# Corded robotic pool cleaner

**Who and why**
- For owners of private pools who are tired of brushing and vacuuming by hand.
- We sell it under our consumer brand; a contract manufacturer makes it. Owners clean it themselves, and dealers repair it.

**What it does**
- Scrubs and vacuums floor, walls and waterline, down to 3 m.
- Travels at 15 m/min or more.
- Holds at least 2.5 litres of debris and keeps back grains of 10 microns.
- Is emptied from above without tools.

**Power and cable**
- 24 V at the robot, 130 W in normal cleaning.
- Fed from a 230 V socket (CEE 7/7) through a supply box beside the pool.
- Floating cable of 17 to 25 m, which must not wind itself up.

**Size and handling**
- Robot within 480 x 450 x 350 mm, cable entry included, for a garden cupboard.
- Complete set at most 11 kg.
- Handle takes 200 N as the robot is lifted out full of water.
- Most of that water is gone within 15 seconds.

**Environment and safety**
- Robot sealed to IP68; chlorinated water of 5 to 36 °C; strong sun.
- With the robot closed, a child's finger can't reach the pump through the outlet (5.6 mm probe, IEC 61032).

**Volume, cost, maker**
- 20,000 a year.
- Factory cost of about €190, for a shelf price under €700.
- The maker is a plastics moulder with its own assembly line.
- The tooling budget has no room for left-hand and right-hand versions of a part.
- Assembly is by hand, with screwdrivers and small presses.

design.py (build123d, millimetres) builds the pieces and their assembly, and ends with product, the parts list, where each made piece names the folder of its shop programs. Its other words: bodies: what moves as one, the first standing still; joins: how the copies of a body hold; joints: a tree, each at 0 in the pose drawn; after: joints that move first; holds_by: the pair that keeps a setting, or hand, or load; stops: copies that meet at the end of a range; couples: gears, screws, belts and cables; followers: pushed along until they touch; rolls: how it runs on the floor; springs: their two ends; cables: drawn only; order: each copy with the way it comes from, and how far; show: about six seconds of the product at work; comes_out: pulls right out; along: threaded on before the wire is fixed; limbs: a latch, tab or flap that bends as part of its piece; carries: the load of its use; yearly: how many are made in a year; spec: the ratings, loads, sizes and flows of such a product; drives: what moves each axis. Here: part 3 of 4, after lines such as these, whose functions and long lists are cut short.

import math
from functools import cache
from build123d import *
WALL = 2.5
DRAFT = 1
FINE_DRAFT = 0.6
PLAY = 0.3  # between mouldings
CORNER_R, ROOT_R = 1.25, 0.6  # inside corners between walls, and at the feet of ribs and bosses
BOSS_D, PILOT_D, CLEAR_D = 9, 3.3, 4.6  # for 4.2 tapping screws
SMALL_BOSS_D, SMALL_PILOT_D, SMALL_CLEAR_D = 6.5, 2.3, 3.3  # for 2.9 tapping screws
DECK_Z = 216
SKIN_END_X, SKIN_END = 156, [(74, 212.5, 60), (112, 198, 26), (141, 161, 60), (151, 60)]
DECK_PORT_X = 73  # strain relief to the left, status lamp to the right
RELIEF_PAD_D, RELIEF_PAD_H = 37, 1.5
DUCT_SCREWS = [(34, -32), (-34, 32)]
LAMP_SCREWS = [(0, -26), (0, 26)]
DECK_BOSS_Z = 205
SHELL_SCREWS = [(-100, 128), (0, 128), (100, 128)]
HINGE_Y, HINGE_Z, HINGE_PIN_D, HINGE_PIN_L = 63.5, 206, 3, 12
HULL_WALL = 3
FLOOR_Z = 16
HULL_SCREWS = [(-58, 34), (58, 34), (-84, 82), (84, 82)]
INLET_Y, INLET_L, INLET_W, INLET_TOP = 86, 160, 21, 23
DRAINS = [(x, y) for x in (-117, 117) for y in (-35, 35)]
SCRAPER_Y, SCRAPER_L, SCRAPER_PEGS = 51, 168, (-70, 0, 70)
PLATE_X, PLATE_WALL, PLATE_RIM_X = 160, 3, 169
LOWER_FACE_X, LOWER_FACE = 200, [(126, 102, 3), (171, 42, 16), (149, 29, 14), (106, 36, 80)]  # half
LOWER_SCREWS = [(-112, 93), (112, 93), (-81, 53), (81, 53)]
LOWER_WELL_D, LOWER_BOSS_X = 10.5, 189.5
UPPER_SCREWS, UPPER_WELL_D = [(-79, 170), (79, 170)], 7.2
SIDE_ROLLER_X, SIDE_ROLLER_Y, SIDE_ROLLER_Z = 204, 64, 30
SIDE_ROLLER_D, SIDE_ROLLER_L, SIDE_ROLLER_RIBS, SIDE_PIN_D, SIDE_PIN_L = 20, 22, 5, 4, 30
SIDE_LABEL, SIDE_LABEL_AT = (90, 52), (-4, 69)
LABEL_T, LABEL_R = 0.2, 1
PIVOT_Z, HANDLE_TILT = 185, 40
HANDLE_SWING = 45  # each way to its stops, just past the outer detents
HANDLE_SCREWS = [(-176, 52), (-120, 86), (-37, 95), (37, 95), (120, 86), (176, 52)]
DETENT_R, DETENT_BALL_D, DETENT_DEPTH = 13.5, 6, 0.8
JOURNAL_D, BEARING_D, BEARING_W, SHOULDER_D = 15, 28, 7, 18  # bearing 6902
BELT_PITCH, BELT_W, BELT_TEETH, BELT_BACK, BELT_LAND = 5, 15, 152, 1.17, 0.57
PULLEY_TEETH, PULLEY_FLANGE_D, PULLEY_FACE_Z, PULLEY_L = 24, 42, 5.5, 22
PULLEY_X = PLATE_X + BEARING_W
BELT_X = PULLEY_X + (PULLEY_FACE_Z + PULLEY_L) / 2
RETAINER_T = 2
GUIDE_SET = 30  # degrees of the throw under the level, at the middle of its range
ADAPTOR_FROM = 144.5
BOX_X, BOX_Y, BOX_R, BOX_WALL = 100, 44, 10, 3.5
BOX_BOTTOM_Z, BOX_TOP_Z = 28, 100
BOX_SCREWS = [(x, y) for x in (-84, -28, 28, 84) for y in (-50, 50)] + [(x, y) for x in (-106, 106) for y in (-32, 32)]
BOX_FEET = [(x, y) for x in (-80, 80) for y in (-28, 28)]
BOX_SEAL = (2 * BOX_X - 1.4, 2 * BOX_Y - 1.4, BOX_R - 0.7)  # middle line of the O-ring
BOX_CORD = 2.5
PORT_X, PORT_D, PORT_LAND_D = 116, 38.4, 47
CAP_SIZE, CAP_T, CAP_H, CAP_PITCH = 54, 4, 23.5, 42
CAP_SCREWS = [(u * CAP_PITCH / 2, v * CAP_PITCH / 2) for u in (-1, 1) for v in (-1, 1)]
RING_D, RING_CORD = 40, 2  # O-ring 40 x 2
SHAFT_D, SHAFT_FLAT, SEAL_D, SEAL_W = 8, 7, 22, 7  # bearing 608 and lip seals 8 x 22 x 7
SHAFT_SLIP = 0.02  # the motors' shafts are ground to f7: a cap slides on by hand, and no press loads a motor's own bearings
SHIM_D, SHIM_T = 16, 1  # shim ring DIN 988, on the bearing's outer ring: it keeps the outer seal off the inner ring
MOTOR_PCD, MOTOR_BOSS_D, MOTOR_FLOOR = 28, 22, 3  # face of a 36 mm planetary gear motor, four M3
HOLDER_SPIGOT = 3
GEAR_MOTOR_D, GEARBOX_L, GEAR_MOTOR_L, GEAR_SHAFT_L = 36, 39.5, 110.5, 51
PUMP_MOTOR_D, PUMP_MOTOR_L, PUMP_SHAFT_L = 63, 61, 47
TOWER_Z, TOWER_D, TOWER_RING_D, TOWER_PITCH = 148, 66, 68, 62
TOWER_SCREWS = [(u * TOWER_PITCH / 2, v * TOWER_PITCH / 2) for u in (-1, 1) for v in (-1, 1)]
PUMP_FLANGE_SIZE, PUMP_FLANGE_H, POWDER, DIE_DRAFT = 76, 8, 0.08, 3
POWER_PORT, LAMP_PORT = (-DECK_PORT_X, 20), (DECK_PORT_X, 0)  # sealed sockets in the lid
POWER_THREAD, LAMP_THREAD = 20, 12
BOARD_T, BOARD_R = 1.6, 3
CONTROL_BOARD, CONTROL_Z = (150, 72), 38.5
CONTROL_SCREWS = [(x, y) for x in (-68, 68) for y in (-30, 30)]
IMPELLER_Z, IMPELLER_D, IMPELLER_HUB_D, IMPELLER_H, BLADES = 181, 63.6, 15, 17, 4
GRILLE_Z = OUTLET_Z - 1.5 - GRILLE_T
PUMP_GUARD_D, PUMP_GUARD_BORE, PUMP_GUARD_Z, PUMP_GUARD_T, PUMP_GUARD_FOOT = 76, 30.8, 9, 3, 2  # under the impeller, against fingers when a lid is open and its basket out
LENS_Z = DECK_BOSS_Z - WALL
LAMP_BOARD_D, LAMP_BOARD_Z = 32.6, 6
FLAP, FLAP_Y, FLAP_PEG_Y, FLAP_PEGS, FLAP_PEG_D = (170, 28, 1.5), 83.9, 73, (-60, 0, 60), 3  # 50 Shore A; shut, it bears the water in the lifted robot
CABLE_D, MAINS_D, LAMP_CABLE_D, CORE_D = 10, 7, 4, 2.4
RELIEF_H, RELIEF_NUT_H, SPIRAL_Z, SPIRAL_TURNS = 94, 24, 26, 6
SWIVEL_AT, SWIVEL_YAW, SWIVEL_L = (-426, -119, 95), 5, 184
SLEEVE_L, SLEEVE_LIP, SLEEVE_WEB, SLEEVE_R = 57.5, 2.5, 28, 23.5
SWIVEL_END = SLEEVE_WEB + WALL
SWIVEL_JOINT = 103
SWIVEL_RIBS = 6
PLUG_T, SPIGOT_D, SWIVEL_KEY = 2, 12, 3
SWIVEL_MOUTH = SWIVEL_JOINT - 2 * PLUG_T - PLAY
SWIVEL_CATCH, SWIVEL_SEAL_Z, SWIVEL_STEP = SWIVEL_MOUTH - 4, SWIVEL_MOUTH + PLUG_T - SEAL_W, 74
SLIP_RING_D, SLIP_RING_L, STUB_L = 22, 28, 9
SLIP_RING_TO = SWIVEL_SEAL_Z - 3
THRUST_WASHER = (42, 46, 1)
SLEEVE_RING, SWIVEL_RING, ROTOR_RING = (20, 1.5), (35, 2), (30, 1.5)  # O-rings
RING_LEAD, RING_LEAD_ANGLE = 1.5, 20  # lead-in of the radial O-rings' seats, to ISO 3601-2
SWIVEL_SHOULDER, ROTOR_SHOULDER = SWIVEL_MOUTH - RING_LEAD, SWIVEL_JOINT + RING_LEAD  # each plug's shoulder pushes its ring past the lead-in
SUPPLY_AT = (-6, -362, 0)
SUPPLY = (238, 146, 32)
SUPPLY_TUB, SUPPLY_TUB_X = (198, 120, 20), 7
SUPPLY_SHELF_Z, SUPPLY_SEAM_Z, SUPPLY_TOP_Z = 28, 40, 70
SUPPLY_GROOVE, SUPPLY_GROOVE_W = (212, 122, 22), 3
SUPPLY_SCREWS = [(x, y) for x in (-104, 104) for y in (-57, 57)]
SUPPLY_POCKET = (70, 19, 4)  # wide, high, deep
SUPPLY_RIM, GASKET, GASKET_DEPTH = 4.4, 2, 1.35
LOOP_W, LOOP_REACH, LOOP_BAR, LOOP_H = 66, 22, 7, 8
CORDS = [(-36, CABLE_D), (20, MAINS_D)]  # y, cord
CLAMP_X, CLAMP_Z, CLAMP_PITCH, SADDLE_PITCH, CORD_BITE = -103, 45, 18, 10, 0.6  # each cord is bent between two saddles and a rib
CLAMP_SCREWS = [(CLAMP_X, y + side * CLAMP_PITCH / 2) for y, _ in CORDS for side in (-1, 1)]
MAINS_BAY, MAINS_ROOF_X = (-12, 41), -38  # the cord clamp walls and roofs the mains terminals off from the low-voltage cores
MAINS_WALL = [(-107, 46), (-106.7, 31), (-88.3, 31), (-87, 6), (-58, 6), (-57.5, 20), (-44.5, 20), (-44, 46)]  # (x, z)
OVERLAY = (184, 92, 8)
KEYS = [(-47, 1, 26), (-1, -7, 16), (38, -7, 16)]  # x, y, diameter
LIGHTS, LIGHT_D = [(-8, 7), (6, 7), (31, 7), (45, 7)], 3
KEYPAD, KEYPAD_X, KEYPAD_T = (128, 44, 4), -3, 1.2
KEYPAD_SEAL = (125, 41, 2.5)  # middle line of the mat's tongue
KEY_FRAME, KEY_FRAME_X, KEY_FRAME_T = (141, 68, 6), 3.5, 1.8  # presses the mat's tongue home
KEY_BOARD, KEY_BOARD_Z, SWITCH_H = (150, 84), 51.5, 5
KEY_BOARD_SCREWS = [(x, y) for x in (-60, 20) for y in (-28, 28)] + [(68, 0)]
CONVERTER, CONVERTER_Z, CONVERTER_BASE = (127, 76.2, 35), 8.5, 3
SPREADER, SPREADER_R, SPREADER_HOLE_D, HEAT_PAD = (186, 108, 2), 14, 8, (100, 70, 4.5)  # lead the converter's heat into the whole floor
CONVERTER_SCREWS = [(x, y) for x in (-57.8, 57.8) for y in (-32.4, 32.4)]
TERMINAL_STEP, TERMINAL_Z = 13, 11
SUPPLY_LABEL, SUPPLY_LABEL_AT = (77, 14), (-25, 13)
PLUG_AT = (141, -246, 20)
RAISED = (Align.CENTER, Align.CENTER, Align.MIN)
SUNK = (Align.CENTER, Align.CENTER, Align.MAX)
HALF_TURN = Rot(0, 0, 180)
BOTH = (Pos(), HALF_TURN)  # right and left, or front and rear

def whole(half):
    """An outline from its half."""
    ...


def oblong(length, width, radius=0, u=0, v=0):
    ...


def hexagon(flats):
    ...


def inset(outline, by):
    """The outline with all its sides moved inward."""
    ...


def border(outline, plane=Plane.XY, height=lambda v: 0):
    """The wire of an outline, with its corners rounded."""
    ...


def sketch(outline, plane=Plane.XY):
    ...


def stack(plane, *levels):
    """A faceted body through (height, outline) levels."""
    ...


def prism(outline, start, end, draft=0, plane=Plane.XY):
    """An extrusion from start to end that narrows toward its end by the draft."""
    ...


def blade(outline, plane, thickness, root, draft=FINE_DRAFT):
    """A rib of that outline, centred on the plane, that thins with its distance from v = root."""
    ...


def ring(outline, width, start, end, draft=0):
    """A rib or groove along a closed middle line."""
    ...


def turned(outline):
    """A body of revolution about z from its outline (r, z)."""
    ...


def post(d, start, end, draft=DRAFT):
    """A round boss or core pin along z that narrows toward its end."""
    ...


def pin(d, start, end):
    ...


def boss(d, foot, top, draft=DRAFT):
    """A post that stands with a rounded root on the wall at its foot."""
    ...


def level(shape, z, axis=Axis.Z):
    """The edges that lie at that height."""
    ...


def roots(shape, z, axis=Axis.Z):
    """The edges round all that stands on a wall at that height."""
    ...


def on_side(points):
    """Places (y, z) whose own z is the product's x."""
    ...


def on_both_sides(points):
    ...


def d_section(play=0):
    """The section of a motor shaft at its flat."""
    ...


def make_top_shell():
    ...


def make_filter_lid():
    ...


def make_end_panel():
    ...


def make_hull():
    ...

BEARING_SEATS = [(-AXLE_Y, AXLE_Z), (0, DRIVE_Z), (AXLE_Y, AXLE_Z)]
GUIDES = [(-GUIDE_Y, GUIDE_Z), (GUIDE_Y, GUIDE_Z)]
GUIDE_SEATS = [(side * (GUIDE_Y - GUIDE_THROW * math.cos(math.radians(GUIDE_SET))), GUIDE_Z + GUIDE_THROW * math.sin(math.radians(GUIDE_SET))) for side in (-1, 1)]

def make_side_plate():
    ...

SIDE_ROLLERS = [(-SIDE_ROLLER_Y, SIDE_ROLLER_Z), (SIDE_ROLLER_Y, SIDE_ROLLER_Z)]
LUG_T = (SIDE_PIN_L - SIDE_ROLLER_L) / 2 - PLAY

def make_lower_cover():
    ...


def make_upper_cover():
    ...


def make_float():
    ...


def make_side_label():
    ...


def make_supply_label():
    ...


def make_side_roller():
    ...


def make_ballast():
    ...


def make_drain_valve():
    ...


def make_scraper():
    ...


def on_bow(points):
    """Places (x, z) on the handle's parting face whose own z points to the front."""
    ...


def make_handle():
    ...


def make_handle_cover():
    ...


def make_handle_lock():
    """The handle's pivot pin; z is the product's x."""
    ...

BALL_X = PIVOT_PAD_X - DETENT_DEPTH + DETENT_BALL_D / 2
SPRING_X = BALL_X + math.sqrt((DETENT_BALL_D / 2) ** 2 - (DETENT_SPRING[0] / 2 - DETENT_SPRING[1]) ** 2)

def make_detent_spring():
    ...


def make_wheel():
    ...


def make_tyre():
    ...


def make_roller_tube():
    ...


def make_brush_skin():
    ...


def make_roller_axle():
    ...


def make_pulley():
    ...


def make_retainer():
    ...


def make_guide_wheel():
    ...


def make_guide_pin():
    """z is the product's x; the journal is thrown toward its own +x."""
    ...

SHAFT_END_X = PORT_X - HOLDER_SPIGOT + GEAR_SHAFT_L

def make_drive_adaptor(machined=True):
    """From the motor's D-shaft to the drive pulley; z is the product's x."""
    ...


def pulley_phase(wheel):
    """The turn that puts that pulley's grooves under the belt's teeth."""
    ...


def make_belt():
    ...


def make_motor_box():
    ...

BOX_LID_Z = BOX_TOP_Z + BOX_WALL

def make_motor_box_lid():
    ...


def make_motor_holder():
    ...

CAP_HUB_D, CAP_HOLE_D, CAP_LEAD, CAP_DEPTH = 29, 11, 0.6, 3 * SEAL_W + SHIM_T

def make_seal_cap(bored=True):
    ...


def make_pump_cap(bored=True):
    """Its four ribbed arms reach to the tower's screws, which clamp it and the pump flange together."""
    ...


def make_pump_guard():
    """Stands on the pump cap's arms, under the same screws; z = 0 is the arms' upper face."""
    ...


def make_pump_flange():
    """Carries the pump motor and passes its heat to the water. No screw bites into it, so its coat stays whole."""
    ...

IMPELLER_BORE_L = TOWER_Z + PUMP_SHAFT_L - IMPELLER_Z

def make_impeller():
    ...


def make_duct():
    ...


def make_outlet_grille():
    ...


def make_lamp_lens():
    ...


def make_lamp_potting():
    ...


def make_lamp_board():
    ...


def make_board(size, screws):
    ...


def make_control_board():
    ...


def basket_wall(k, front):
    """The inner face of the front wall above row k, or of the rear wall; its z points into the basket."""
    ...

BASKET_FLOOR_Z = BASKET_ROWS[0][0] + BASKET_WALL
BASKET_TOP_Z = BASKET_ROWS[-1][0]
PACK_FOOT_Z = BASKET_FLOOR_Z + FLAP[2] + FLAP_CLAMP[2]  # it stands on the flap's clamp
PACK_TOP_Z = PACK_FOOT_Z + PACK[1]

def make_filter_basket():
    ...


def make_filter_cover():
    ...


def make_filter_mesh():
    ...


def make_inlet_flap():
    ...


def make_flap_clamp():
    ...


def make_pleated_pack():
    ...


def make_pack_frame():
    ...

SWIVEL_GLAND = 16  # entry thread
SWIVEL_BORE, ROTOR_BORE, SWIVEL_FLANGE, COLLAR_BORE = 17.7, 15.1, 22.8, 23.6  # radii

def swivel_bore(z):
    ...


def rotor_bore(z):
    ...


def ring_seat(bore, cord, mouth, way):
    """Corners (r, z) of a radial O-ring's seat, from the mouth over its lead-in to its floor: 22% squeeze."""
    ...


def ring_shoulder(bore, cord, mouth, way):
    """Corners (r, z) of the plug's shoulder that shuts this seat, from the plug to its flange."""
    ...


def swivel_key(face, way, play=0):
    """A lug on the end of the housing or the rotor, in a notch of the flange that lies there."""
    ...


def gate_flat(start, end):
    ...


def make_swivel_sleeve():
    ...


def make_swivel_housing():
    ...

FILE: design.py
def make_swivel_rotor():
    hole, end, seat = SWIVEL_GLAND / 2 + 0.1, SWIVEL_L - SWIVEL_END, ring_seat(ROTOR_BORE, ROTOR_RING[1], SWIVEL_JOINT, 1)
    floor = seat[-1][1]
    with BuildPart() as rotor:
        revolve(sketch([(SWIVEL_FLANGE, SWIVEL_JOINT), (SWIVEL_FLANGE, SWIVEL_JOINT + 3), (18.4, SWIVEL_JOINT + 3), (17.6, end, 1), (hole, end), (hole, end - 3),
                        (rotor_bore(end - 3), end - 3, 1), (rotor_bore(floor), floor), *reversed(seat)], Plane.XZ), Axis.Z)
        add(swivel_key(SWIVEL_JOINT, -1))
        add(gate_flat(SWIVEL_JOINT, SWIVEL_JOINT + 3), mode=Mode.SUBTRACT)
        with PolarLocations(0, SWIVEL_RIBS):
            add(blade([(17, SWIVEL_JOINT + 2), (20.4, SWIVEL_JOINT + 2), (20.15, SWIVEL_L - SLEEVE_L + 4), (19, end - 1), (17, end - 1)], Plane.XZ, 3.2, SWIVEL_JOINT + 2))
    return rotor.part


def make_slip_ring_holder():
    """Carries the slip ring on its dry side and the lip seal on its wet side, with the spigot's bearing between them."""
    r, seat, bearing = SLIP_RING_D / 2, SEAL_D / 2 - 0.05, SPIGOT_D / 2 + 0.05
    top, neck, foot = SWIVEL_MOUTH + PLUG_T, SLIP_RING_TO - 11, SWIVEL_SHOULDER - 10
    with BuildPart() as holder:
        revolve(sketch([(r + 0.15, neck), (r + 1.8, neck), (r + 2.15, SWIVEL_MOUTH, 1), (SWIVEL_BORE - 2, SWIVEL_MOUTH, 1), (SWIVEL_BORE - 1.8, foot), (swivel_bore(foot) - 0.5, foot),
                        (swivel_bore(foot + RING_LEAD) + 0.03, foot + RING_LEAD, 1), *ring_shoulder(SWIVEL_BORE, SWIVEL_RING[1], SWIVEL_MOUTH, -1), (SWIVEL_FLANGE, SWIVEL_MOUTH), (SWIVEL_FLANGE, top),
                        (seat + 0.5, top), (seat + 0.03, top - 0.6), (seat - 0.04, SWIVEL_SEAL_Z, ROOT_R), (bearing, SWIVEL_SEAL_Z), (bearing, SLIP_RING_TO), (r + 0.03, SLIP_RING_TO, ROOT_R)], Plane.XZ), Axis.Z)
        add([swivel_key(SWIVEL_MOUTH, 1, 0.2), gate_flat(SWIVEL_MOUTH, top)], mode=Mode.SUBTRACT)
    return holder.part


def make_slip_ring_driver():
    """Its hollow spigot turns in the lip seal and slides on the slip ring's stub, so that a pull on the cable doesn't load the slip ring."""
    r, tip, face, top = SPIGOT_D / 2, SLIP_RING_TO + 2 * PLAY, SWIVEL_JOINT - PLUG_T, ROTOR_SHOULDER + 8
    with BuildPart() as driver:
        revolve(sketch([(0, tip), (r - 0.6, tip), (r - 0.07, tip + 0.8), (r + 0.03, face, ROOT_R), (SWIVEL_FLANGE, face), (SWIVEL_FLANGE, SWIVEL_JOINT),
                        *reversed(ring_shoulder(ROTOR_BORE, ROTOR_RING[1], SWIVEL_JOINT, 1)), (rotor_bore(top - RING_LEAD) + 0.03, top - RING_LEAD, 1),
                        (rotor_bore(top) - 0.5, top), (ROTOR_BORE - 1.7, top), (ROTOR_BORE - 1.9, SWIVEL_JOINT, 1), (0, SWIVEL_JOINT)], Plane.XZ), Axis.Z)
        extrude(Pos(0, 0, SWIVEL_JOINT) * d_section(0.17), amount=tip - SWIVEL_JOINT, taper=FINE_DRAFT, mode=Mode.SUBTRACT)
        add([swivel_key(SWIVEL_JOINT, -1, 0.2), gate_flat(SWIVEL_JOINT, face)], mode=Mode.SUBTRACT)
    return driver.part


def make_swivel_collar():
    r, catch, top = COLLAR_BORE, SWIVEL_CATCH, SWIVEL_JOINT + 3 + THRUST_WASHER[2] + 0.1
    with BuildPart() as collar:
        revolve(sketch([(r + 0.2, catch - 4), (r + 2.2, catch - 4), (r + 1.9, top + 2, 1), (r - 0.5, top + 2), (r - 0.55, top + 4), (20.65, top + 4), (20.7, top), (r - 0.15, top), (r, catch + 0.2),
                        (r - 0.6, catch - 0.1), (r - 0.6, catch - 1)], Plane.XZ), Axis.Z)
        with PolarLocations(r - 1, SWIVEL_RIBS, 180 / SWIVEL_RIBS):
            add(prism(oblong(6, 4), top + 4, top + 2, DRAFT), mode=Mode.SUBTRACT)
    return collar.part


# ---------------------------------------------------------------- supply box

SUPPLY_END = SUPPLY[0] / 2
CORD_NECK = 5  # a cord sleeve's neck is this much thicker than its cord


def supply_outline(by=0):
    return inset(oblong(*SUPPLY), by)


def seam_ring(width, start, end):
    """Under the middle of the top's wall."""
    return ring(supply_outline(WALL / 2), width, start, end)


def keypad_groove():
    return ring(oblong(*KEYPAD_SEAL, KEYPAD_X), 1.6, SUPPLY_TOP_Z - WALL, SUPPLY_TOP_Z - WALL + 1.3)


def supply_base_body(depth):
    tub, rim = oblong(*SUPPLY_TUB, SUPPLY_TUB_X), depth * SUPPLY_RIM / WALL
    band = stack(Plane.XY, (SUPPLY_SHELF_Z + depth, supply_outline(3 + 0.6 * depth)), (SUPPLY_SHELF_Z + 4 + 0.4 * depth, supply_outline(rim - 0.5)), (SUPPLY_SEAM_Z, supply_outline(rim - 1)))
    return band.fuse(stack(Plane.XY, (depth, inset(tub, 3.5 + 0.4 * depth)), (2.5 + 0.4 * depth, inset(tub, depth + 1)), (SUPPLY_SHELF_Z + depth, inset(tub, depth))))


def cord_notches():
    return [on_side([(y, SUPPLY_SEAM_Z)])[0] * pin(d + CORD_NECK, -SUPPLY_END - 3, -SUPPLY_END + 6) for y, d in CORDS]


def supply_wells():
    return [Pos(x, y) * post(9.2, SUPPLY_SHELF_Z - 2, SUPPLY_SEAM_Z - WALL) for x, y in SUPPLY_SCREWS]


def make_supply_base():
    loop, top = inset(oblong(2 * LOOP_REACH, LOOP_W, 10, SUPPLY_END), LOOP_BAR / 2), SUPPLY_SEAM_Z - 1
    with BuildPart() as base:
        add(supply_base_body(0))
        fillet(roots(base, SUPPLY_SHELF_Z), CORNER_R)
        add(ring(loop, LOOP_BAR, top, top - LOOP_H, 2))
        add(ring(loop, 2.5, top - LOOP_H, top - WALL, 2) & prism(oblong(4 * LOOP_REACH, 2 * LOOP_W, u=SUPPLY_END + 2 * LOOP_REACH + 1.2), top - LOOP_H, top, DRAFT), mode=Mode.SUBTRACT)  # cored from below
        room = supply_base_body(WALL)
        add(room.fillet(CORNER_R, level(room, WALL) + level(room, SUPPLY_SHELF_Z + WALL)), mode=Mode.SUBTRACT)
        add(seam_ring(GASKET + 0.2, SUPPLY_SEAM_Z - GASKET_DEPTH, SUPPLY_SEAM_Z), mode=Mode.SUBTRACT)
        with Locations(*SUPPLY_SCREWS):
            add(post(13.4, SUPPLY_SHELF_Z + 1, SUPPLY_SEAM_Z))
            add(pin(CLEAR_D, SUPPLY_SEAM_Z - WALL, SUPPLY_SEAM_Z), mode=Mode.SUBTRACT)
        add(supply_wells() + cord_notches(), mode=Mode.SUBTRACT)
        with Locations(*[(x + SUPPLY_TUB_X, y) for x, y in CONVERTER_SCREWS]):
            add(boss(SMALL_BOSS_D, WALL, CONVERTER_Z))
            add(pin(SMALL_PILOT_D, WALL - 1, CONVERTER_Z), mode=Mode.SUBTRACT)
        with Locations(*CLAMP_SCREWS):
            add(boss(SMALL_BOSS_D + 0.3, SUPPLY_SHELF_Z + WALL, CLAMP_Z))
            add(post(SMALL_PILOT_D + 0.1, CLAMP_Z, CLAMP_Z - 10, FINE_DRAFT), mode=Mode.SUBTRACT)
        for y, d in CORDS:
            add([prism(oblong(1.8, d + 2, 0, CLAMP_X + side * SADDLE_PITCH / 2, y), SUPPLY_SHELF_Z + 1, SUPPLY_SEAM_Z - d / 2 + CORD_BITE, DRAFT) for side in (-1, 1)])
    return base.part


def make_cord_clamp():
    left, front, (near, far) = CLAMP_X - 5, CLAMP_SCREWS[0][1] - 4.5, MAINS_BAY
    with BuildPart() as clamp:
        add(prism([(left, front, 2), (CLAMP_X + 5, front, 2), (CLAMP_X + 5, near - 2, 2), (MAINS_ROOF_X, near - 2, 2), (MAINS_ROOF_X, far + 2, 2), (left, far + 2, 2)], CLAMP_Z, CLAMP_Z + WALL))
        add([blade(MAINS_WALL, Plane.XZ.offset(-y), 2.2, MAINS_WALL[0][1]) for y in MAINS_BAY])
        fillet(level(clamp, CLAMP_Z).filter_by(Axis.X).filter_by_position(Axis.Y, near, far), CORNER_R)
        add([prism(oblong(2.4, d, 0, CLAMP_X, y), CLAMP_Z + 1, SUPPLY_SEAM_Z + d / 2 - CORD_BITE, 5) for y, d in CORDS])
        with Locations(*CLAMP_SCREWS):
            add(pin(SMALL_CLEAR_D, CLAMP_Z, CLAMP_Z + WALL), mode=Mode.SUBTRACT)
    return clamp.part


def make_heat_spreader():
    with BuildPart() as spreader:
        with BuildSketch():
            RectangleRounded(*SPREADER[:2], SPREADER_R)
            with Locations(*CONVERTER_SCREWS):
                Circle(SPREADER_HOLE_D / 2, mode=Mode.SUBTRACT)
        extrude(amount=SPREADER[2])
    return spreader.part


def supply_top_body(depth):
    with BuildPart() as body:
        add(prism(supply_outline(depth), SUPPLY_SEAM_Z, SUPPLY_TOP_Z - depth, 3))
        fillet(body.faces().sort_by(Axis.Z)[-1].edges(), 5 - depth)
    return body.part


def supply_pocket():
    """Finger room over the loop, as an arch in the end wall's outer face."""
    def arch(wide, foot, top, radius):
        return whole([(wide / 2, SUPPLY_SEAM_Z + top, radius), (wide / 2, SUPPLY_SEAM_Z + foot, 1)])

    wide, high, deep = SUPPLY_POCKET
    return stack(Plane.YZ, (SUPPLY_END + 2, arch(wide + 2, 1.5, high + 4, 13)), (SUPPLY_END - deep, arch(wide - 5, 2.5, high, 10)))


def make_supply_top():
    wide, high, deep = SUPPLY_POCKET
    inside = SUPPLY_TOP_Z - WALL
    with BuildPart() as top:
        add(supply_top_body(0))
        add(supply_top_body(WALL) - prism(oblong(2 * (deep + 1.6), wide + 2, 4, SUPPLY_END), SUPPLY_SEAM_Z - 1, SUPPLY_TOP_Z, -DRAFT), mode=Mode.SUBTRACT)
        add(supply_pocket(), mode=Mode.SUBTRACT)
        with BuildSketch(Plane.XY.offset(SUPPLY_TOP_Z)):  # rain groove, drained at both ends
            Rectangle(SUPPLY[0], SUPPLY_GROOVE_W + 1)
            RectangleRounded(*SUPPLY_GROOVE)
            add(sketch(inset(oblong(*SUPPLY_GROOVE), SUPPLY_GROOVE_W)), mode=Mode.SUBTRACT)
        extrude(amount=-1.2, mode=Mode.SUBTRACT)
        with Locations(*SUPPLY_SCREWS):
            add(post(BOSS_D, inside + 0.5, SUPPLY_SEAM_Z, FINE_DRAFT))
            add(post(PILOT_D + 0.15, SUPPLY_SEAM_Z, inside - 0.5, FINE_DRAFT), mode=Mode.SUBTRACT)
        with Locations(*KEY_BOARD_SCREWS):
            add(post(SMALL_BOSS_D, inside + 0.5, KEY_BOARD_Z + BOARD_T))
            add(post(SMALL_PILOT_D + 0.12, KEY_BOARD_Z, inside - 1, FINE_DRAFT), mode=Mode.SUBTRACT)
        add([Pos(x, y) * pin(d + 2 * PLAY, inside, SUPPLY_TOP_Z) for x, y, d in KEYS + [(*p, LIGHT_D) for p in LIGHTS]], mode=Mode.SUBTRACT)
        add([*cord_notches(), keypad_groove()], mode=Mode.SUBTRACT)
    return top.part


def make_keypad():
    """z = 0 lies under the supply box's top wall."""
    board, cap = KEY_BOARD_Z + BOARD_T - SUPPLY_TOP_Z + WALL, WALL + 1.2
    with BuildPart() as keypad:
        add(prism(oblong(*KEYPAD, KEYPAD_X), -KEYPAD_T, 0))
        add(ring(oblong(*KEYPAD_SEAL, KEYPAD_X), 1.9, 0, 0.9))  # squeezed into the top's groove
        for x, y, d in KEYS:
            with Locations((x, y)):
                add(turned([(0, 0), (d / 2, 0), (d / 2 - 0.1, cap, 0.8), (0, cap)]))
                add(turned([(d / 2 - 0.6, -KEYPAD_T), (d / 2 + 2, -KEYPAD_T), (d / 2 + 1.8, -0.7), (d / 2 - 0.4, -0.7)]), mode=Mode.SUBTRACT)  # the web that gives
                add(post(6, -KEYPAD_T, board + SWITCH_H + 0.5, 3))
        with Locations(*LIGHTS):
            add(post(LIGHT_D, 0, WALL + LABEL_T))
            add(post(LIGHT_D + 1, -KEYPAD_T, board + 2, 3))
    return keypad.part


def make_keypad_frame():
    """Stands on the keypad board, whose screws press it against the mat; z = 0 lies under the mat."""
    board, (long, wide, _) = KEY_BOARD_Z + BOARD_T - SUPPLY_TOP_Z + WALL + KEYPAD_T, KEYPAD_SEAL
    with BuildPart() as frame:
        add(prism(oblong(*KEY_FRAME, KEY_FRAME_X), 0, -KEY_FRAME_T, DRAFT))
        add(ring(oblong(*KEYPAD_SEAL, KEYPAD_X), 1.2, 0, 0.2))  # a bead under the mat's tongue
        add([prism(oblong(long - 8, 1.5, 0, KEYPAD_X + 4, side * wide / 2), -KEY_FRAME_T, board + 4, DRAFT) for side in (-1, 1)])
        fillet(roots(frame, -KEY_FRAME_T), ROOT_R)
        with Locations(*KEY_BOARD_SCREWS):
            add(boss(SMALL_BOSS_D + 3.6, -KEY_FRAME_T, board))
            add(post(SMALL_BOSS_D + 0.6, 0, board), mode=Mode.SUBTRACT)
        add([Pos(x, y) * pin(d + 4, -KEY_FRAME_T, 0) for x, y, d in KEYS] + [Pos(x, y) * pin(LIGHT_D + 2, -KEY_FRAME_T, 0) for x, y in LIGHTS], mode=Mode.SUBTRACT)
    return frame.part


def make_overlay():
    with BuildPart() as overlay:
        with BuildSketch():
            RectangleRounded(*OVERLAY)
            for x, y, d in KEYS + [(*p, LIGHT_D) for p in LIGHTS]:
                with Locations((x, y)):
                    Circle(d / 2 + PLAY, mode=Mode.SUBTRACT)
        extrude(amount=LABEL_T)
    return overlay.part


def make_keypad_board():
    return make_board(KEY_BOARD, KEY_BOARD_SCREWS)


# ---------------------------------------------------------------- bought parts


def make_screw(d, length, head, high, pointed=True):
    """A pan head screw with a cross recess."""
    tip = [(0.1 * d, -length), (d / 2, 0.8 * d - length)] if pointed else [(0.39 * d, -length), (d / 2, 0.12 * d - length)]
    with BuildPart() as screw:
        revolve(sketch([(0, -length), *tip, (d / 2, 0), (head / 2, 0), (head / 2, 0.55 * high), (0.31 * head, high), (0, high)], Plane.XZ), Axis.Z)
        with BuildSketch(Plane.XY.offset(high)):
            Rectangle(0.5 * head, 0.12 * head)
            Rectangle(0.12 * head, 0.5 * head)
        extrude(amount=-0.55 * high, mode=Mode.SUBTRACT)
    return screw.part


def make_ring(bore, outside, width):
    """A shim, a washer or one ring of a ball bearing."""
    with BuildPart() as race:
        Cylinder(outside / 2, width, align=RAISED)
        Hole(bore / 2)
    return race.part


def make_dowel(d, length):
    with BuildPart() as dowel:
        Cylinder(d / 2, length, align=RAISED)
        chamfer(dowel.edges().filter_by(GeomType.CIRCLE), d / 10)
    return dowel.part


def make_grooved_pin(d, length, grooved):
    """Three grooves raise ridges on the end that goes in last."""
    with BuildPart() as dowel:
        add(make_dowel(d, length))
        with BuildSketch(Plane.XY.offset(length)):
            with PolarLocations(d / 2, 3):
                Rectangle(d / 6, d / 6, rotation=45)
        extrude(amount=-grooved, mode=Mode.SUBTRACT)
    return dowel.part


def make_ball():
    with BuildPart() as ball:
        Sphere(DETENT_BALL_D / 2)
    return ball.part


def make_o_ring(bore, cord):
    with BuildPart() as seal:
        Torus((bore + cord) / 2, cord / 2)
    return seal.part


def make_box_o_ring():
    path = border(oblong(*BOX_SEAL))
    with BuildPart() as seal:
        with BuildSketch(Plane(path @ 0, z_dir=path % 0)):
            Circle(BOX_CORD / 2)
        sweep(path=path)
    return seal.part


def make_shaft_seal(shaft):
    r, h, w = shaft / 2, (SEAL_D - shaft) / 2, SEAL_W
    case = [(0.93, 0), (1, 0.1), (1, 0.9), (0.93, 1), (0.76, 1), (0.72, 0.95), (0.72, 0.28)]
    lip = [(0.3, 0.28), (0.25, 0.42), (0.3, 0.56), (0.4, 0.62), (0.4, 0.74), (0.3, 0.95), (0.23, 0.95), (0, 0.72), (0.205, 0.28), (0.22, 0)]
    with BuildPart() as seal:
        revolve(sketch([(r + a * h, b * w) for a, b in case + lip], Plane.XZ), Axis.Z)
    return seal.part

MOTOR_THREAD_L, MOTOR_SHAFT_IN = 7, 7
MOTOR_HOLES = [(u * MOTOR_PCD / 8**0.5, v * MOTOR_PCD / 8**0.5) for u in (-1, 1) for v in (-1, 1)]


def make_motor(outline, plug):
    """A motor's case, with its mounting face on z = 0."""
    with BuildPart() as motor:
        revolve(sketch([(SHAFT_D / 2 + 0.1, -MOTOR_SHAFT_IN - 0.1), (SHAFT_D / 2 + 0.1, 2.5), (MOTOR_BOSS_D / 2, 2.5), (MOTOR_BOSS_D / 2, 0), *outline, (0, outline[-1][1]), (0, -MOTOR_SHAFT_IN - 0.1)], Plane.XZ), Axis.Z)
        with Locations(*MOTOR_HOLES):
            Hole(1.5, MOTOR_THREAD_L)
        with Locations(plug):  # socket for its lead
            Box(4, 14, 6)
    return motor.part


def make_gear_motor():
    r, can = GEAR_MOTOR_D / 2, GEAR_MOTOR_L - 12
    return make_motor([(r, 0, 0.5), (r, -GEARBOX_L), (r - 0.3, -GEARBOX_L), (r - 0.3, -can, 1), (r - 3, -can), (r - 3, -GEAR_MOTOR_L, 1)], (r - 3, 0, 5 - GEAR_MOTOR_L))


def make_pump_motor():
    r = PUMP_MOTOR_D / 2
    return make_motor([(r, 0, 1), (r, -12), (r - 0.4, -12), (r - 0.4, 9 - PUMP_MOTOR_L), (r - 3, 8 - PUMP_MOTOR_L), (r - 3, -PUMP_MOTOR_L, 1.5)], (r - 3, 0, 4 - PUMP_MOTOR_L))


def make_motor_shaft(length, flat, tapped=0):
    r = (SHAFT_D - SHAFT_SLIP) / 2
    with BuildPart() as shaft:
        add(turned([(0, -MOTOR_SHAFT_IN), (r, -MOTOR_SHAFT_IN), (r, length - 0.8), (r - 0.5, length), (0, length)]))
        with Locations((SHAFT_FLAT, 0, length)):
            Box(SHAFT_D, SHAFT_D, flat, align=SUNK, mode=Mode.SUBTRACT)
        if tapped:
            with Locations((0, 0, length)):
                Hole(2, tapped)
    return shaft.part


GLAND_SIZES = {12: (15, 21, LAMP_CABLE_D), 16: (20, 25, CABLE_D), 20: (25, 27, CABLE_D)}  # entry thread: spanner, height, cable
GLAND_NUT_T = 5


def make_gland(thread, panel):
    """An IP68 cable gland, closed on its cable, with its sealing ring on z = 0."""
    flats, high, cable = GLAND_SIZES[thread]
    with BuildPart() as gland:
        add(turned([(0, -panel - GLAND_NUT_T - 0.5), (thread / 2, -panel - GLAND_NUT_T - 0.5), (thread / 2, 0), (flats / 2, 0), (flats / 2 - 0.5, high, 0.25 * flats), (0, high)]))
        add([prism(hexagon(flats), 1, 6), prism(hexagon(flats), 7.5, 0.64 * high)])
        Hole(cable / 2)
    return gland.part


def make_gland_nut(thread):
    with BuildPart() as nut:
        add(prism(hexagon(GLAND_SIZES[thread][0] + 1), -GLAND_NUT_T, 0))
        Hole(thread / 2)
    return nut.part


SOCKET_FLANGE, SOCKET_NOSE = 4, 12


def plug_sizes(thread):
    """The thread of its coupling nut, and the height and the reach of its cable's way out."""
    return thread - 2, SOCKET_NOSE + thread, 1.8 * thread


def make_socket(thread):
    """A sealed panel socket, with its sealing ring on z = 0."""
    with BuildPart() as socket:
        add([pin(thread, -BOX_WALL - GLAND_NUT_T - 0.5, 0), pin(GLAND_SIZES[thread][0], 0, 1), pin(plug_sizes(thread)[0], 0, SOCKET_NOSE)])
        add(prism(hexagon(GLAND_SIZES[thread][0]), 1, SOCKET_FLANGE))
    return socket.part


def make_angled_plug(thread):
    """Screwed onto its socket; the cable leaves toward +x."""
    nose, high, reach = plug_sizes(thread)
    r, cable = thread / 2, GLAND_SIZES[thread][2] / 2
    with BuildPart() as plug:
        revolve(sketch([(nose / 2, SOCKET_FLANGE + 1), (r + 2.5, SOCKET_FLANGE + 1, 0.5), (r + 2.5, SOCKET_NOSE + 6, 0.5), (r, SOCKET_NOSE + 6),
                        (r, high + r, 3), (0, high + r), (0, SOCKET_NOSE), (nose / 2, SOCKET_NOSE)], Plane.XZ), Axis.Z)
        with Locations(Pos(0, 0, high) * Rot(0, 90, 0)):
            add(turned([(0, 0), (r - 1, 0), (r - 1, reach, 2), (cable, reach), (cable, reach - 10), (0, reach - 10)]))
    return plug.part


def make_strain_relief():
    """An M20 gland whose dome nut ends in a spiral."""
    flats, panel = GLAND_SIZES[20][0], WALL + RELIEF_PAD_H
    with BuildPart() as relief:
        add(turned([(0, -panel - GLAND_NUT_T - 0.5), (10, -panel - GLAND_NUT_T - 0.5), (10, 0), (flats / 2, 0), (flats / 2, RELIEF_NUT_H), (11, SPIRAL_Z), (0, SPIRAL_Z)]))
        add([prism(hexagon(flats), 1, 5), prism(hexagon(flats), 6, RELIEF_NUT_H - 1)])
        Hole(CABLE_D / 2)
    return relief.part


def make_relief_spiral():
    pitch = (RELIEF_H - RELIEF_NUT_H - 8) / SPIRAL_TURNS
    with BuildPart() as spiral:
        add(turned([(CABLE_D / 2, SPIRAL_Z), (11, SPIRAL_Z), (8.5, RELIEF_H), (CABLE_D / 2, RELIEF_H)]))
        for k in range(2 * SPIRAL_TURNS):
            with Locations(Pos(0, 0, RELIEF_NUT_H + 6 + k * pitch / 2) * Rot(0, 0, 180 * k + 40) * Rot(0, 14, 0) * Pos(0, -8.5)):
                Box(30, 14, 3.2, mode=Mode.SUBTRACT)
    return spiral.part


def make_slip_ring():
    """z = 0 is the face that its stub stands on."""
    with BuildPart() as stator:
        Cylinder(SLIP_RING_D / 2, SLIP_RING_L, align=SUNK)
        chamfer(stator.edges().filter_by(GeomType.CIRCLE), 0.5)
        Hole(SHAFT_D / 2, SLIP_RING_L / 2)
    return stator.part


def make_slip_ring_rotor():
    with BuildPart() as rotor:
        Cylinder(SHAFT_D / 2 - 0.1, SLIP_RING_L / 2 - 0.1, align=SUNK)
        extrude(d_section(-0.1), amount=STUB_L)
    return rotor.part


def make_cord_sleeve(cord, headed=False):
    """A rubber bend guard whose neck lies between the halves of the supply box; z = 0 is the wall's outer face."""
    neck, wall, tip = (cord + CORD_NECK) / 2 + 0.4, SUPPLY_RIM + 0.5, 3.6 * cord
    with BuildPart() as sleeve:
        add(turned([(0, -wall - 2.5), (neck + 1.4, -wall - 2.5), (neck + 1.4, -wall), (neck, -wall), (neck, 0), (neck + 3.5, 0), (neck + 3.5, 5), (neck + 2.5, 6), (neck + 1, tip, 1.5), (0, tip)]))
        if headed:
            add(prism(hexagon(2 * neck + 5), 0.55 * tip, tip - 2))
        Hole(cord / 2)
    return sleeve.part


def make_converter():
    """An enclosed unit, 5 x 3 inches: its aluminium base, its case, and its terminals."""
    long, wide, high = CONVERTER
    with BuildPart() as converter:
        Box(long, wide, CONVERTER_BASE, align=RAISED)
        Box(long - 2 * TERMINAL_STEP, wide - 2, high, align=RAISED)
        Box(long - 2, wide - 26, TERMINAL_Z, align=RAISED)
        with Locations(*CONVERTER_SCREWS):
            Hole(1.75)
    return converter.part


def make_heat_pad():
    with BuildPart() as pad:
        Box(*HEAT_PAD, align=RAISED)
    return pad.part


def make_gasket(long):
    """The sponge strip in the supply box's seam: round the box, or between its two cords."""
    with BuildPart() as strip:
        add(seam_ring(GASKET, SUPPLY_SEAM_Z - GASKET_DEPTH, SUPPLY_SEAM_Z - GASKET_DEPTH + GASKET))
        add(cord_notches(), mode=Mode.SUBTRACT)
    return strip.solids().sort_by(SortBy.VOLUME)[-1 if long else 0]


def make_mains_plug():
    """CEE 7/7: its face on z = 0, its cord along +z."""
    with BuildPart() as plug:
        with BuildSketch():
            Circle(18.4)
            with Locations((-18.4, 0), (18.4, 0)):
                Rectangle(5, 5.4, mode=Mode.SUBTRACT)
            with Locations((0, -25.2), (0, 25.2)):
                Rectangle(9, 20, mode=Mode.SUBTRACT)
        extrude(amount=17.5)
        add(turned([(0, 17.5), (20, 17.5), (20, 21.5, 1), (12, 24, 3), (9, 33, 5), (12.5, 39, 2), (12.5, 44, 2), (8, 46), (6, 66, 1.5), (0, 66)]))
    return plug.part


def make_plug_pin():
    with BuildPart() as contact:
        revolve(sketch([(0, 0), (2.4, 0), (2.4, -19, 1.7), (0, -19)], Plane.XZ), Axis.Z)
    return contact.part


# ---------------------------------------------------------------- places

FLIP = Rot(180, 0, 0)
PHASE = pulley_phase(3)
SHAFTS = [side * place * Rot(0, 0, turn) for side in BOTH for place, turn in zip(on_side(BEARING_SEATS), (PHASE, 0, -PHASE))]
SHAFT_NAMES = ["right front roller", "right drive", "right rear roller", "left rear roller", "left drive", "left front roller"]
ROLLERS = [SHAFTS[k] for k in (0, 2, 3, 5)]
DRIVES = [SHAFTS[k] for k in (1, 4)]
GEAR_MOTORS = [place * Pos(0, 0, PORT_X - HOLDER_SPIGOT) for place in DRIVES]
PUMP = Pos(0, 0, TOWER_Z)
CAPS = [place * Pos(0, 0, PORT_X + CAP_T) for place in DRIVES] + [PUMP * Pos(0, 0, PUMP_FLANGE_H)]
HANDLE = Pos(0, 0, PIVOT_Z) * Rot(-HANDLE_TILT, 0, 0)
HUBS = [HANDLE * side * Location(Plane.YZ) for side in BOTH]
SIDE_AXLES = [side * Location(Plane.XZ) * Pos(SIDE_ROLLER_X, z, -y) * (FLIP if y > 0 else Pos()) for side in BOTH for y, z in SIDE_ROLLERS]
LAMP = Pos(DECK_PORT_X, 0, LENS_Z)
PACKS = [end * Location(basket_wall(0, False)) * Pos(0, (PACK_FOOT_Z + PACK_TOP_Z - INLET_TOP - BASKET_TOP_Z) / 2 + 0.1, 0.04) for end in BOTH]
RELIEF_Z = DECK_Z + RELIEF_PAD_H
SWIVEL = Pos(*SWIVEL_AT) * Rot(0, 0, SWIVEL_YAW) * Rot(0, 90, 0)
SWIVEL_ENDS = [SWIVEL, SWIVEL * Pos(0, 0, SWIVEL_L) * FLIP]
SWIVEL_PANEL = WALL + 3
BOX = Pos(*SUPPLY_AT)
CORD_EXITS = [BOX * Location(Plane((-SUPPLY_END - 1, y, SUPPLY_SEAM_Z), z_dir=(-1, 0, 0))) for y, _ in CORDS]
PLUG = Location(Plane(PLUG_AT, (0, 0, 1), (-1, 0, 0)))
TUB_LEAN = 1 / (SUPPLY_SHELF_Z - 2.5)
TUB_FRONT = Plane((SUPPLY_LABEL_AT[0], (SUPPLY_SHELF_Z - SUPPLY_LABEL_AT[1]) * TUB_LEAN - SUPPLY_TUB[1] / 2, SUPPLY_LABEL_AT[1]), (1, 0, 0), (0, -1, -TUB_LEAN))
SEATED = 0.38 * RING_CORD  # the middle of an O-ring in its groove


def up(z):
    return Pos(0, 0, z)


def at(points, z):
    return [Pos(x, y, z) for x, y in points]


if __name__ == "__main__":
    screw = {length: make_screw(4.2, length, 8, 3.5) for length in (13, 19, 25)}
    small_screw = make_screw(2.9, 9.5, 5.5, 2.4)
    m3, m4 = make_screw(3, 8, 5.6, 2.4, False), make_screw(4, 10, 8, 3.1, False)
    lid, panel, plate, lower, upper, foam = make_filter_lid(), make_end_panel(), make_side_plate(), make_lower_cover(), make_upper_cover(), make_float()
    wheel, tyre, tube, brush, axle = make_wheel(), make_tyre(), make_roller_tube(), make_brush_skin(), make_roller_axle()
    pulley, retainer, guide, adaptor, belt = make_pulley(), make_retainer(), make_guide_wheel(), make_drive_adaptor(), make_belt()
    holder, cap, seal, face_ring = make_motor_holder(), make_seal_cap(), make_shaft_seal(SHAFT_D - SHAFT_SLIP), make_o_ring(RING_D, RING_CORD)
    gear_motor, gear_shaft = make_gear_motor(), make_motor_shaft(GEAR_SHAFT_L, SHAFT_END_X - ADAPTOR_FROM + 1)
    basket, basket_cover, mesh, pack = make_filter_basket(), make_filter_cover(), make_filter_mesh(), make_pleated_pack()
    flap, clamp, pack_frame = make_inlet_flap(), make_flap_clamp(), make_pack_frame()
    side_roller, valve, lock, ball, spring = make_side_roller(), make_drain_valve(), make_handle_lock(), make_ball(), make_detent_spring()
    inner_608, outer_608, shim = make_ring(SHAFT_D, 12.5, SEAL_W), make_ring(13, SEAL_D, SEAL_W), make_ring(SHIM_D, SEAL_D - 0.1, SHIM_T)
    inner_6902, outer_6902 = make_ring(JOURNAL_D, 19.2, BEARING_W), make_ring(19.7, BEARING_D, BEARING_W)
    hinge_pin, guide_pin, side_pin = make_grooved_pin(HINGE_PIN_D, HINGE_PIN_L, HINGE_PIN_L / 2), make_guide_pin(), make_grooved_pin(SIDE_PIN_D, SIDE_PIN_L, LUG_T)
    sleeve, sleeve_ring = make_swivel_sleeve(), make_o_ring(*SLEEVE_RING)
    swivel_gland, swivel_nut, nut_20, plug_pin = make_gland(SWIVEL_GLAND, SWIVEL_PANEL), make_gland_nut(SWIVEL_GLAND), make_gland_nut(20), make_plug_pin()
    assembly = Compound(children=[
        Pos() * make_hull(),  # Hull-1
        Pos() * make_top_shell(),  # Top shell-1
        *[end * panel for end in BOTH],  # End panel
        *[end * lid for end in BOTH],  # Filter lid
        *[place * up(SKIN_END_X - HINGE_PIN_L) * hinge_pin for place in on_both_sides([(-HINGE_Y, HINGE_Z), (HINGE_Y, HINGE_Z)])],  # Hinge pin
        *[side * plate for side in BOTH],  # Side plate
        *[place * up(PLATE_X + PLATE_WALL) * screw[13] for place in on_both_sides(HULL_SCREWS + SHELL_SCREWS)],  # Side plate screw
        *[side * lower for side in BOTH],  # Lower cover
        *[place * up(LOWER_BOSS_X + WALL) * screw[13] for place in on_both_sides(LOWER_SCREWS)],  # Lower cover screw
        *[side * upper for side in BOTH],  # Upper cover
        *[place * up(PLATE_X + 2) * small_screw for place in on_both_sides(UPPER_SCREWS)],  # Upper cover screw
        *[side * foam for side in BOTH],  # Float
        on_side([SIDE_LABEL_AT])[0] * up(LOWER_FACE_X) * make_side_label(),  # Side label-1
        *[place * side_roller for place in SIDE_AXLES],  # Side roller
        *[place * up(-SIDE_PIN_L / 2) * side_pin for place in SIDE_AXLES],  # Side roller pin
        up(FLOOR_Z + HULL_WALL) * make_ballast(),  # Ballast-1
        *[place * valve for place in at(DRAINS, FLOOR_Z)],  # Drain valve
        Pos(0, SCRAPER_Y, FLOOR_Z) * make_scraper(),  # Scraper-1
        HANDLE * make_handle(),  # Handle-1
        HANDLE * make_handle_cover(),  # Handle cover-1
        *[HANDLE * place * up(-2) * FLIP * small_screw for place in on_bow(HANDLE_SCREWS)],  # Handle screw
        *[place * lock for place in HUBS],  # Handle lock
        *[place * Pos(0, -DETENT_R, BALL_X) * ball for place in HUBS],  # Detent ball
        *[place * Pos(0, -DETENT_R, SPRING_X) * spring for place in HUBS],  # Detent spring
        *[place * wheel for place in ROLLERS],  # Wheel
        *[place * tyre for place in ROLLERS],  # Tyre
        *[place * tube for place in ROLLERS],  # Roller tube
        *[place * brush for place in ROLLERS],  # Brush skin
        *[place * axle for place in ROLLERS[:2]],  # Roller axle
        *[place * up(PLATE_X) * inner_6902 for place in SHAFTS],  # Plate bearing inner ring
        *[place * up(PLATE_X) * outer_6902 for place in SHAFTS],  # Plate bearing outer ring
        *[place * up(PULLEY_X) * pulley for place in SHAFTS],  # Pulley
        *[place * up(PULLEY_X + PULLEY_L) * retainer for place in SHAFTS],  # Retainer
        *[place * up(PULLEY_X + PULLEY_L + RETAINER_T) * screw[13] for place in ROLLERS],  # Roller screw
        *[place * up(PULLEY_X + PULLEY_L + RETAINER_T) * m4 for place in DRIVES],  # Adaptor screw, thread lock
        *[place * adaptor for place in DRIVES],  # Drive adaptor
        *[place * up(BELT_X) * guide for place in on_both_sides(GUIDES)],  # Guide wheel
        *[place * Rot(0, 0, turn) * guide_pin for place, turn in zip(on_both_sides(GUIDE_SEATS), 2 * (180 + GUIDE_SET, -GUIDE_SET))],  # Guide pin
        *[place * up(BELT_X - BELT_W / 2) * belt for place in on_both_sides([(0, 0)])],  # Belt
        Pos() * make_motor_box(),  # Motor box-1
        *[place * FLIP * screw[13] for place in at(BOX_FEET, FLOOR_Z)],  # Box foot screw
        Pos() * make_motor_box_lid(),  # Motor box lid-1
        up(BOX_TOP_Z - 0.38 * BOX_CORD) * make_box_o_ring(),  # Box O-ring-1
        *[place * screw[13] for place in at(BOX_SCREWS, BOX_LID_Z)],  # Box lid screw
        up(CONTROL_Z) * make_control_board(),  # Control board-1
        *[place * small_screw for place in at(CONTROL_SCREWS, CONTROL_Z + BOARD_T)],  # Control board screw
        *[place * gear_motor for place in GEAR_MOTORS],  # Gear motor
        *[place * gear_shaft for place in GEAR_MOTORS],  # Gear motor shaft
        *[place * up(PORT_X) * holder for place in DRIVES],  # Motor holder
        *[place * up(PORT_X + SEATED) * face_ring for place in DRIVES],  # Holder O-ring
        *[place * hole * m3 for place in GEAR_MOTORS + [PUMP] for hole in at(MOTOR_HOLES, MOTOR_FLOOR)],  # Motor screw, thread lock
        *[place * cap for place in CAPS[:2]],  # Seal cap
        CAPS[2] * make_pump_cap(),  # Pump cap-1
        CAPS[2] * up(CAP_T) * make_pump_guard(),  # Pump guard-1
        *[place * up(SEATED) * face_ring for place in CAPS],  # Cap O-ring
        *[place * up(z) * seal for place in CAPS for z in (0, CAP_DEPTH - SEAL_W)],  # Shaft seal
        *[place * up(2 * SEAL_W) * shim for place in CAPS],  # Seal shim
        *[place * up(SEAL_W) * inner_608 for place in CAPS],  # Cap bearing inner ring
        *[place * up(SEAL_W) * outer_608 for place in CAPS],  # Cap bearing outer ring
        *[place * hole * screw[19] for place in CAPS[:2] for hole in at(CAP_SCREWS, CAP_T)],  # Drive cap screw
        PUMP * make_pump_motor(),  # Pump motor-1
        PUMP * make_motor_shaft(PUMP_SHAFT_L, IMPELLER_BORE_L + 0.5, 10),  # Pump motor shaft-1
        PUMP * make_pump_flange(),  # Pump flange-1
        PUMP * up(SEATED) * make_o_ring(TOWER_RING_D, RING_CORD),  # Tower O-ring-1
        *[CAPS[2] * hole * screw[25] for hole in at(TOWER_SCREWS, CAP_T + PUMP_GUARD_FOOT)],  # Pump flange screw
        up(IMPELLER_Z) * make_impeller(),  # Impeller-1
        up(IMPELLER_Z + IMPELLER_H) * m4,  # Impeller screw, thread lock-1
        Pos() * make_duct(),  # Duct-1
        *[place * FLIP * small_screw for place in at(DUCT_SCREWS, DECK_BOSS_Z - WALL)],  # Duct screw
        up(GRILLE_Z) * make_outlet_grille(),  # Outlet grille-1
        Pos(*POWER_PORT, BOX_LID_Z) * make_socket(POWER_THREAD),  # Power socket-1
        Pos(*POWER_PORT, BOX_TOP_Z) * nut_20,  # Power socket nut-1
        Pos(*POWER_PORT, BOX_LID_Z) * HALF_TURN * make_angled_plug(POWER_THREAD),  # Power plug-1
        Pos(*LAMP_PORT, BOX_LID_Z) * make_socket(LAMP_THREAD),  # Lamp socket-1
        Pos(*LAMP_PORT, BOX_TOP_Z) * make_gland_nut(LAMP_THREAD),  # Lamp socket nut-1
        Pos(*LAMP_PORT, BOX_LID_Z) * make_angled_plug(LAMP_THREAD),  # Lamp plug-1
        Pos(-DECK_PORT_X, 0, RELIEF_Z) * make_strain_relief(),  # Strain relief-1
        Pos(-DECK_PORT_X, 0, RELIEF_Z) * make_relief_spiral(),  # Relief spiral-1
        Pos(-DECK_PORT_X, 0, DECK_Z - WALL) * nut_20,  # Strain relief nut-1
        LAMP * make_lamp_lens(),  # Lamp lens-1
        LAMP * up(LAMP_BOARD_Z) * make_lamp_board(),  # Lamp board-1
        LAMP * make_lamp_potting(),  # Lamp potting-1
        *[LAMP * place * FLIP * small_screw for place in at(LAMP_SCREWS, 0)],  # Lamp screw
        *[end * basket for end in BOTH],  # Filter basket
        *[end * basket_cover for end in BOTH],  # Filter cover
        *[end * Location(basket_wall(k, True)) * mesh for end in BOTH for k in (1, 2)],  # Filter mesh
        *[place * pack for place in PACKS],  # Pleated pack
        *[place * pack_frame for place in PACKS],  # Pack frame
        *[end * Pos(0, -FLAP_Y, BASKET_FLOOR_Z) * flap for end in BOTH],  # Inlet flap
        *[end * Pos(0, -FLAP_PEG_Y, BASKET_FLOOR_Z + FLAP[2]) * clamp for end in BOTH],  # Flap clamp
        SWIVEL * make_swivel_housing(),  # Swivel housing-1
        SWIVEL * make_swivel_rotor(),  # Swivel rotor-1
        SWIVEL * make_swivel_collar(),  # Swivel collar-1
        SWIVEL * up(SWIVEL_SHOULDER - 0.7 * SWIVEL_RING[1]) * make_o_ring(*SWIVEL_RING),  # Swivel O-ring-1
        SWIVEL * up(ROTOR_SHOULDER + 0.7 * ROTOR_RING[1]) * make_o_ring(*ROTOR_RING),  # Rotor O-ring-1
        SWIVEL * up(SWIVEL_SEAL_Z) * make_shaft_seal(SPIGOT_D),  # Swivel seal-1
        SWIVEL * up(SWIVEL_JOINT + 3) * make_ring(*THRUST_WASHER),  # Thrust washer-1
        SWIVEL * up(SLIP_RING_TO) * make_slip_ring(),  # Slip ring stator-1
        SWIVEL * up(SLIP_RING_TO) * make_slip_ring_rotor(),  # Slip ring rotor-1
        SWIVEL * make_slip_ring_holder(),  # Slip ring holder-1
        SWIVEL * make_slip_ring_driver(),  # Slip ring driver-1
        *[place * sleeve for place in SWIVEL_ENDS],  # Swivel sleeve
        *[place * up(SWIVEL_END - 0.38 * SLEEVE_RING[1]) * sleeve_ring for place in SWIVEL_ENDS],  # Sleeve O-ring
        *[place * up(SLEEVE_WEB) * FLIP * swivel_gland for place in SWIVEL_ENDS],  # Swivel gland
        *[place * up(SLEEVE_WEB + SWIVEL_PANEL) * FLIP * swivel_nut for place in SWIVEL_ENDS],  # Swivel gland nut
        BOX * make_supply_base(),  # Supply base-1
        BOX * make_supply_top(),  # Supply top-1
        *[BOX * place * FLIP * screw[13] for place in at(SUPPLY_SCREWS, SUPPLY_SEAM_Z - WALL)],  # Supply screw
        BOX * make_gasket(long=True),  # Long gasket-1
        BOX * make_gasket(long=False),  # Short gasket-1
        BOX * Pos(SUPPLY_TUB_X, 0, CONVERTER_Z) * make_converter(),  # Converter-1
        *[BOX * Pos(SUPPLY_TUB_X, 0) * place * small_screw for place in at(CONVERTER_SCREWS, CONVERTER_Z + CONVERTER_BASE)],  # Converter screw
        BOX * Pos(SUPPLY_TUB_X, 0, WALL) * make_heat_spreader(),  # Heat spreader-1
        BOX * Pos(SUPPLY_TUB_X, 0, WALL + SPREADER[2]) * make_heat_pad(),  # Heat pad-1
        BOX * make_cord_clamp(),  # Cord clamp-1
        *[BOX * place * small_screw for place in at(CLAMP_SCREWS, CLAMP_Z + WALL)],  # Cord clamp screw
        BOX * up(KEY_BOARD_Z) * make_keypad_board(),  # Keypad board-1
        *[BOX * place * FLIP * small_screw for place in at(KEY_BOARD_SCREWS, KEY_BOARD_Z)],  # Keypad board screw
        BOX * up(SUPPLY_TOP_Z - WALL) * make_keypad(),  # Keypad-1
        BOX * up(SUPPLY_TOP_Z - WALL - KEYPAD_T) * make_keypad_frame(),  # Keypad frame-1
        BOX * up(SUPPLY_TOP_Z) * make_overlay(),  # Overlay-1
        BOX * Location(TUB_FRONT) * make_supply_label(),  # Supply label-1
        CORD_EXITS[0] * make_cord_sleeve(CABLE_D, headed=True),  # Cable sleeve-1
        CORD_EXITS[1] * make_cord_sleeve(MAINS_D),  # Mains sleeve-1
        PLUG * make_mains_plug(),  # Mains plug-1
        *[PLUG * Pos(x, 0) * plug_pin for x in (-9.5, 9.5)],  # Plug pin
    ])


# ---------------------------------------------------------------- product

SLATE, BLACK, GLOSS, NATURAL = "#5d6273 plastic", "#1c1c1e plastic", "#111113 plastic", "#e6e4dc plastic"
X, Y, Z = Vector(1, 0, 0), Vector(0, 1, 0), Vector(0, 0, 1)
OUT = (X, -X)  # away from the right and the left side
SWIVEL_WAY = Plane(SWIVEL).z_dir
HANDLE_FRONT = -Plane(HANDLE).y_dir
DRIVE_TORQUE, DRIVE_RPM, PUMP_TORQUE, PUMP_RPM = 3, 60, 0.25, 2800
HANDLE_RANGE = [HANDLE_TILT - HANDLE_SWING, HANDLE_TILT + HANDLE_SWING]
LATCH_BEND, FLAP_BEND, SPIRAL_BEND = 5, 80, 105


def copies(name, *numbers):
    """copies("Pin", 1, 3) or copies("Pin", range(1, 5))"""
    return [f"{name}-{k}" for n in numbers for k in (n if isinstance(n, range) else [n])]


def batch(name, k, size):
    """The k-th set (from 0) of that many copies."""
    return copies(name, range(k * size + 1, (k + 1) * size + 1))


def made(name, material, finish, **more):
    return name, {"folder": name.lower().replace(" ", "_"), "material": material, "finish": finish, **more}


def bought(name, what, material="stainless steel 316", finish="stainless steel", **more):
    return name, {"bought": what, "material": material, "finish": finish, **more}


def thread(male, d, pitch, start, end, x=0, y=0):
    return {"male": male, "d": d, "pitch": pitch, "from": [x, y, start], "to": [x, y, end]}


def gland(name, what, d, panel, grams):
    return [bought(name, what, "PA6", BLACK, grams=grams, threads=[thread(True, d, 1.5, 0, -panel - GLAND_NUT_T - 0.5)]),
            bought(name + " nut", f"gland locknut M{d} x 1.5, nylon", "PA6", BLACK, grams=2, threads=[thread(False, d, 1.5, 0, -GLAND_NUT_T)])]


def connector(name, rating, d, grams):
    nose = plug_sizes(d)[0]
    return [bought(name + " socket", f"IP68 circular panel socket M{d} x 1.5, {rating}, nylon", "PA6", BLACK, grams=grams,
                   threads=[thread(True, d, 1.5, 0, -BOX_WALL - GLAND_NUT_T - 0.5), thread(True, nose, 1, SOCKET_FLANGE, SOCKET_NOSE)]),
            bought(name + " socket nut", f"gland locknut M{d} x 1.5, nylon", "PA6", BLACK, grams=2, threads=[thread(False, d, 1.5, 0, -GLAND_NUT_T)]),
            bought(name + " plug", f"IP68 circular cable plug, angled, {rating}, nylon", "PA6", BLACK, grams=2 * grams, threads=[thread(False, nose, 1, SOCKET_FLANGE + 1, SOCKET_NOSE)])]


def put(names, way=None, travel=30, **more):
    return {"put": [names] if isinstance(names, str) else names, **({"from": way, "travel": travel} if way else {}), **more}


def group(name, *steps):
    return {"group": name, "steps": list(steps)}


def hinge(name, place, axis, on="frame", **more):
    return {"name": name, "type": "hinge", "on": on, "moves": name, "at": place, "axis": axis, **more}


def wire(d, finish, *points, on="frame", place=Pos()):
    """A cable through (point, direction) pairs, given about that place."""
    frame = Plane(place)
    return {"d": d, "finish": finish, "through": [[on, frame.from_local_coords(tuple(p)), (frame.from_local_coords(tuple(way)) - frame.origin).normalized()] for p, way in points]}


def cap_steps(k, way):
    return group(f"cap {k}", put(CAP_NAMES[k - 1]), put(f"Shaft seal-{2 * k}", -way), put(f"Seal shim-{k}", -way), put([f"Cap bearing outer ring-{k}", f"Cap bearing inner ring-{k}"], -way),
                 put(f"Shaft seal-{2 * k - 1}", -way), put(f"Cap O-ring-{k}", -way, 10))


def drive_steps(k):
    n, way = k + 1, OUT[k]
    return [group(f"drive {n}", put(f"Motor holder-{n}"), put(f"Holder O-ring-{n}", -way, 10), put([f"Gear motor-{n}", f"Gear motor shaft-{n}"], -way, 60), put(batch("Motor screw, thread lock", k, 4), way, 60)),
            put(f"@drive {n}", way, 120), cap_steps(n, way), put(f"@cap {n}", way, 55), put(batch("Drive cap screw", k, 4), way)]


def half_roller_steps(n, way):
    return group(f"half roller {n}", put(f"Wheel-{n}"), put(f"Tyre-{n}", way, 80), put(f"Roller tube-{n}", -way, 20), put(f"Brush skin-{n}", -way, 125))


def roller_steps(name, axle, right, left, way):
    return [group(name, half_roller_steps(right, X), put(f"@half roller {right}"), put(f"Roller axle-{axle}", -X, 175), half_roller_steps(left, -X), put(f"@half roller {left}", -X, 175)),
            put("@" + name, way, 100)]
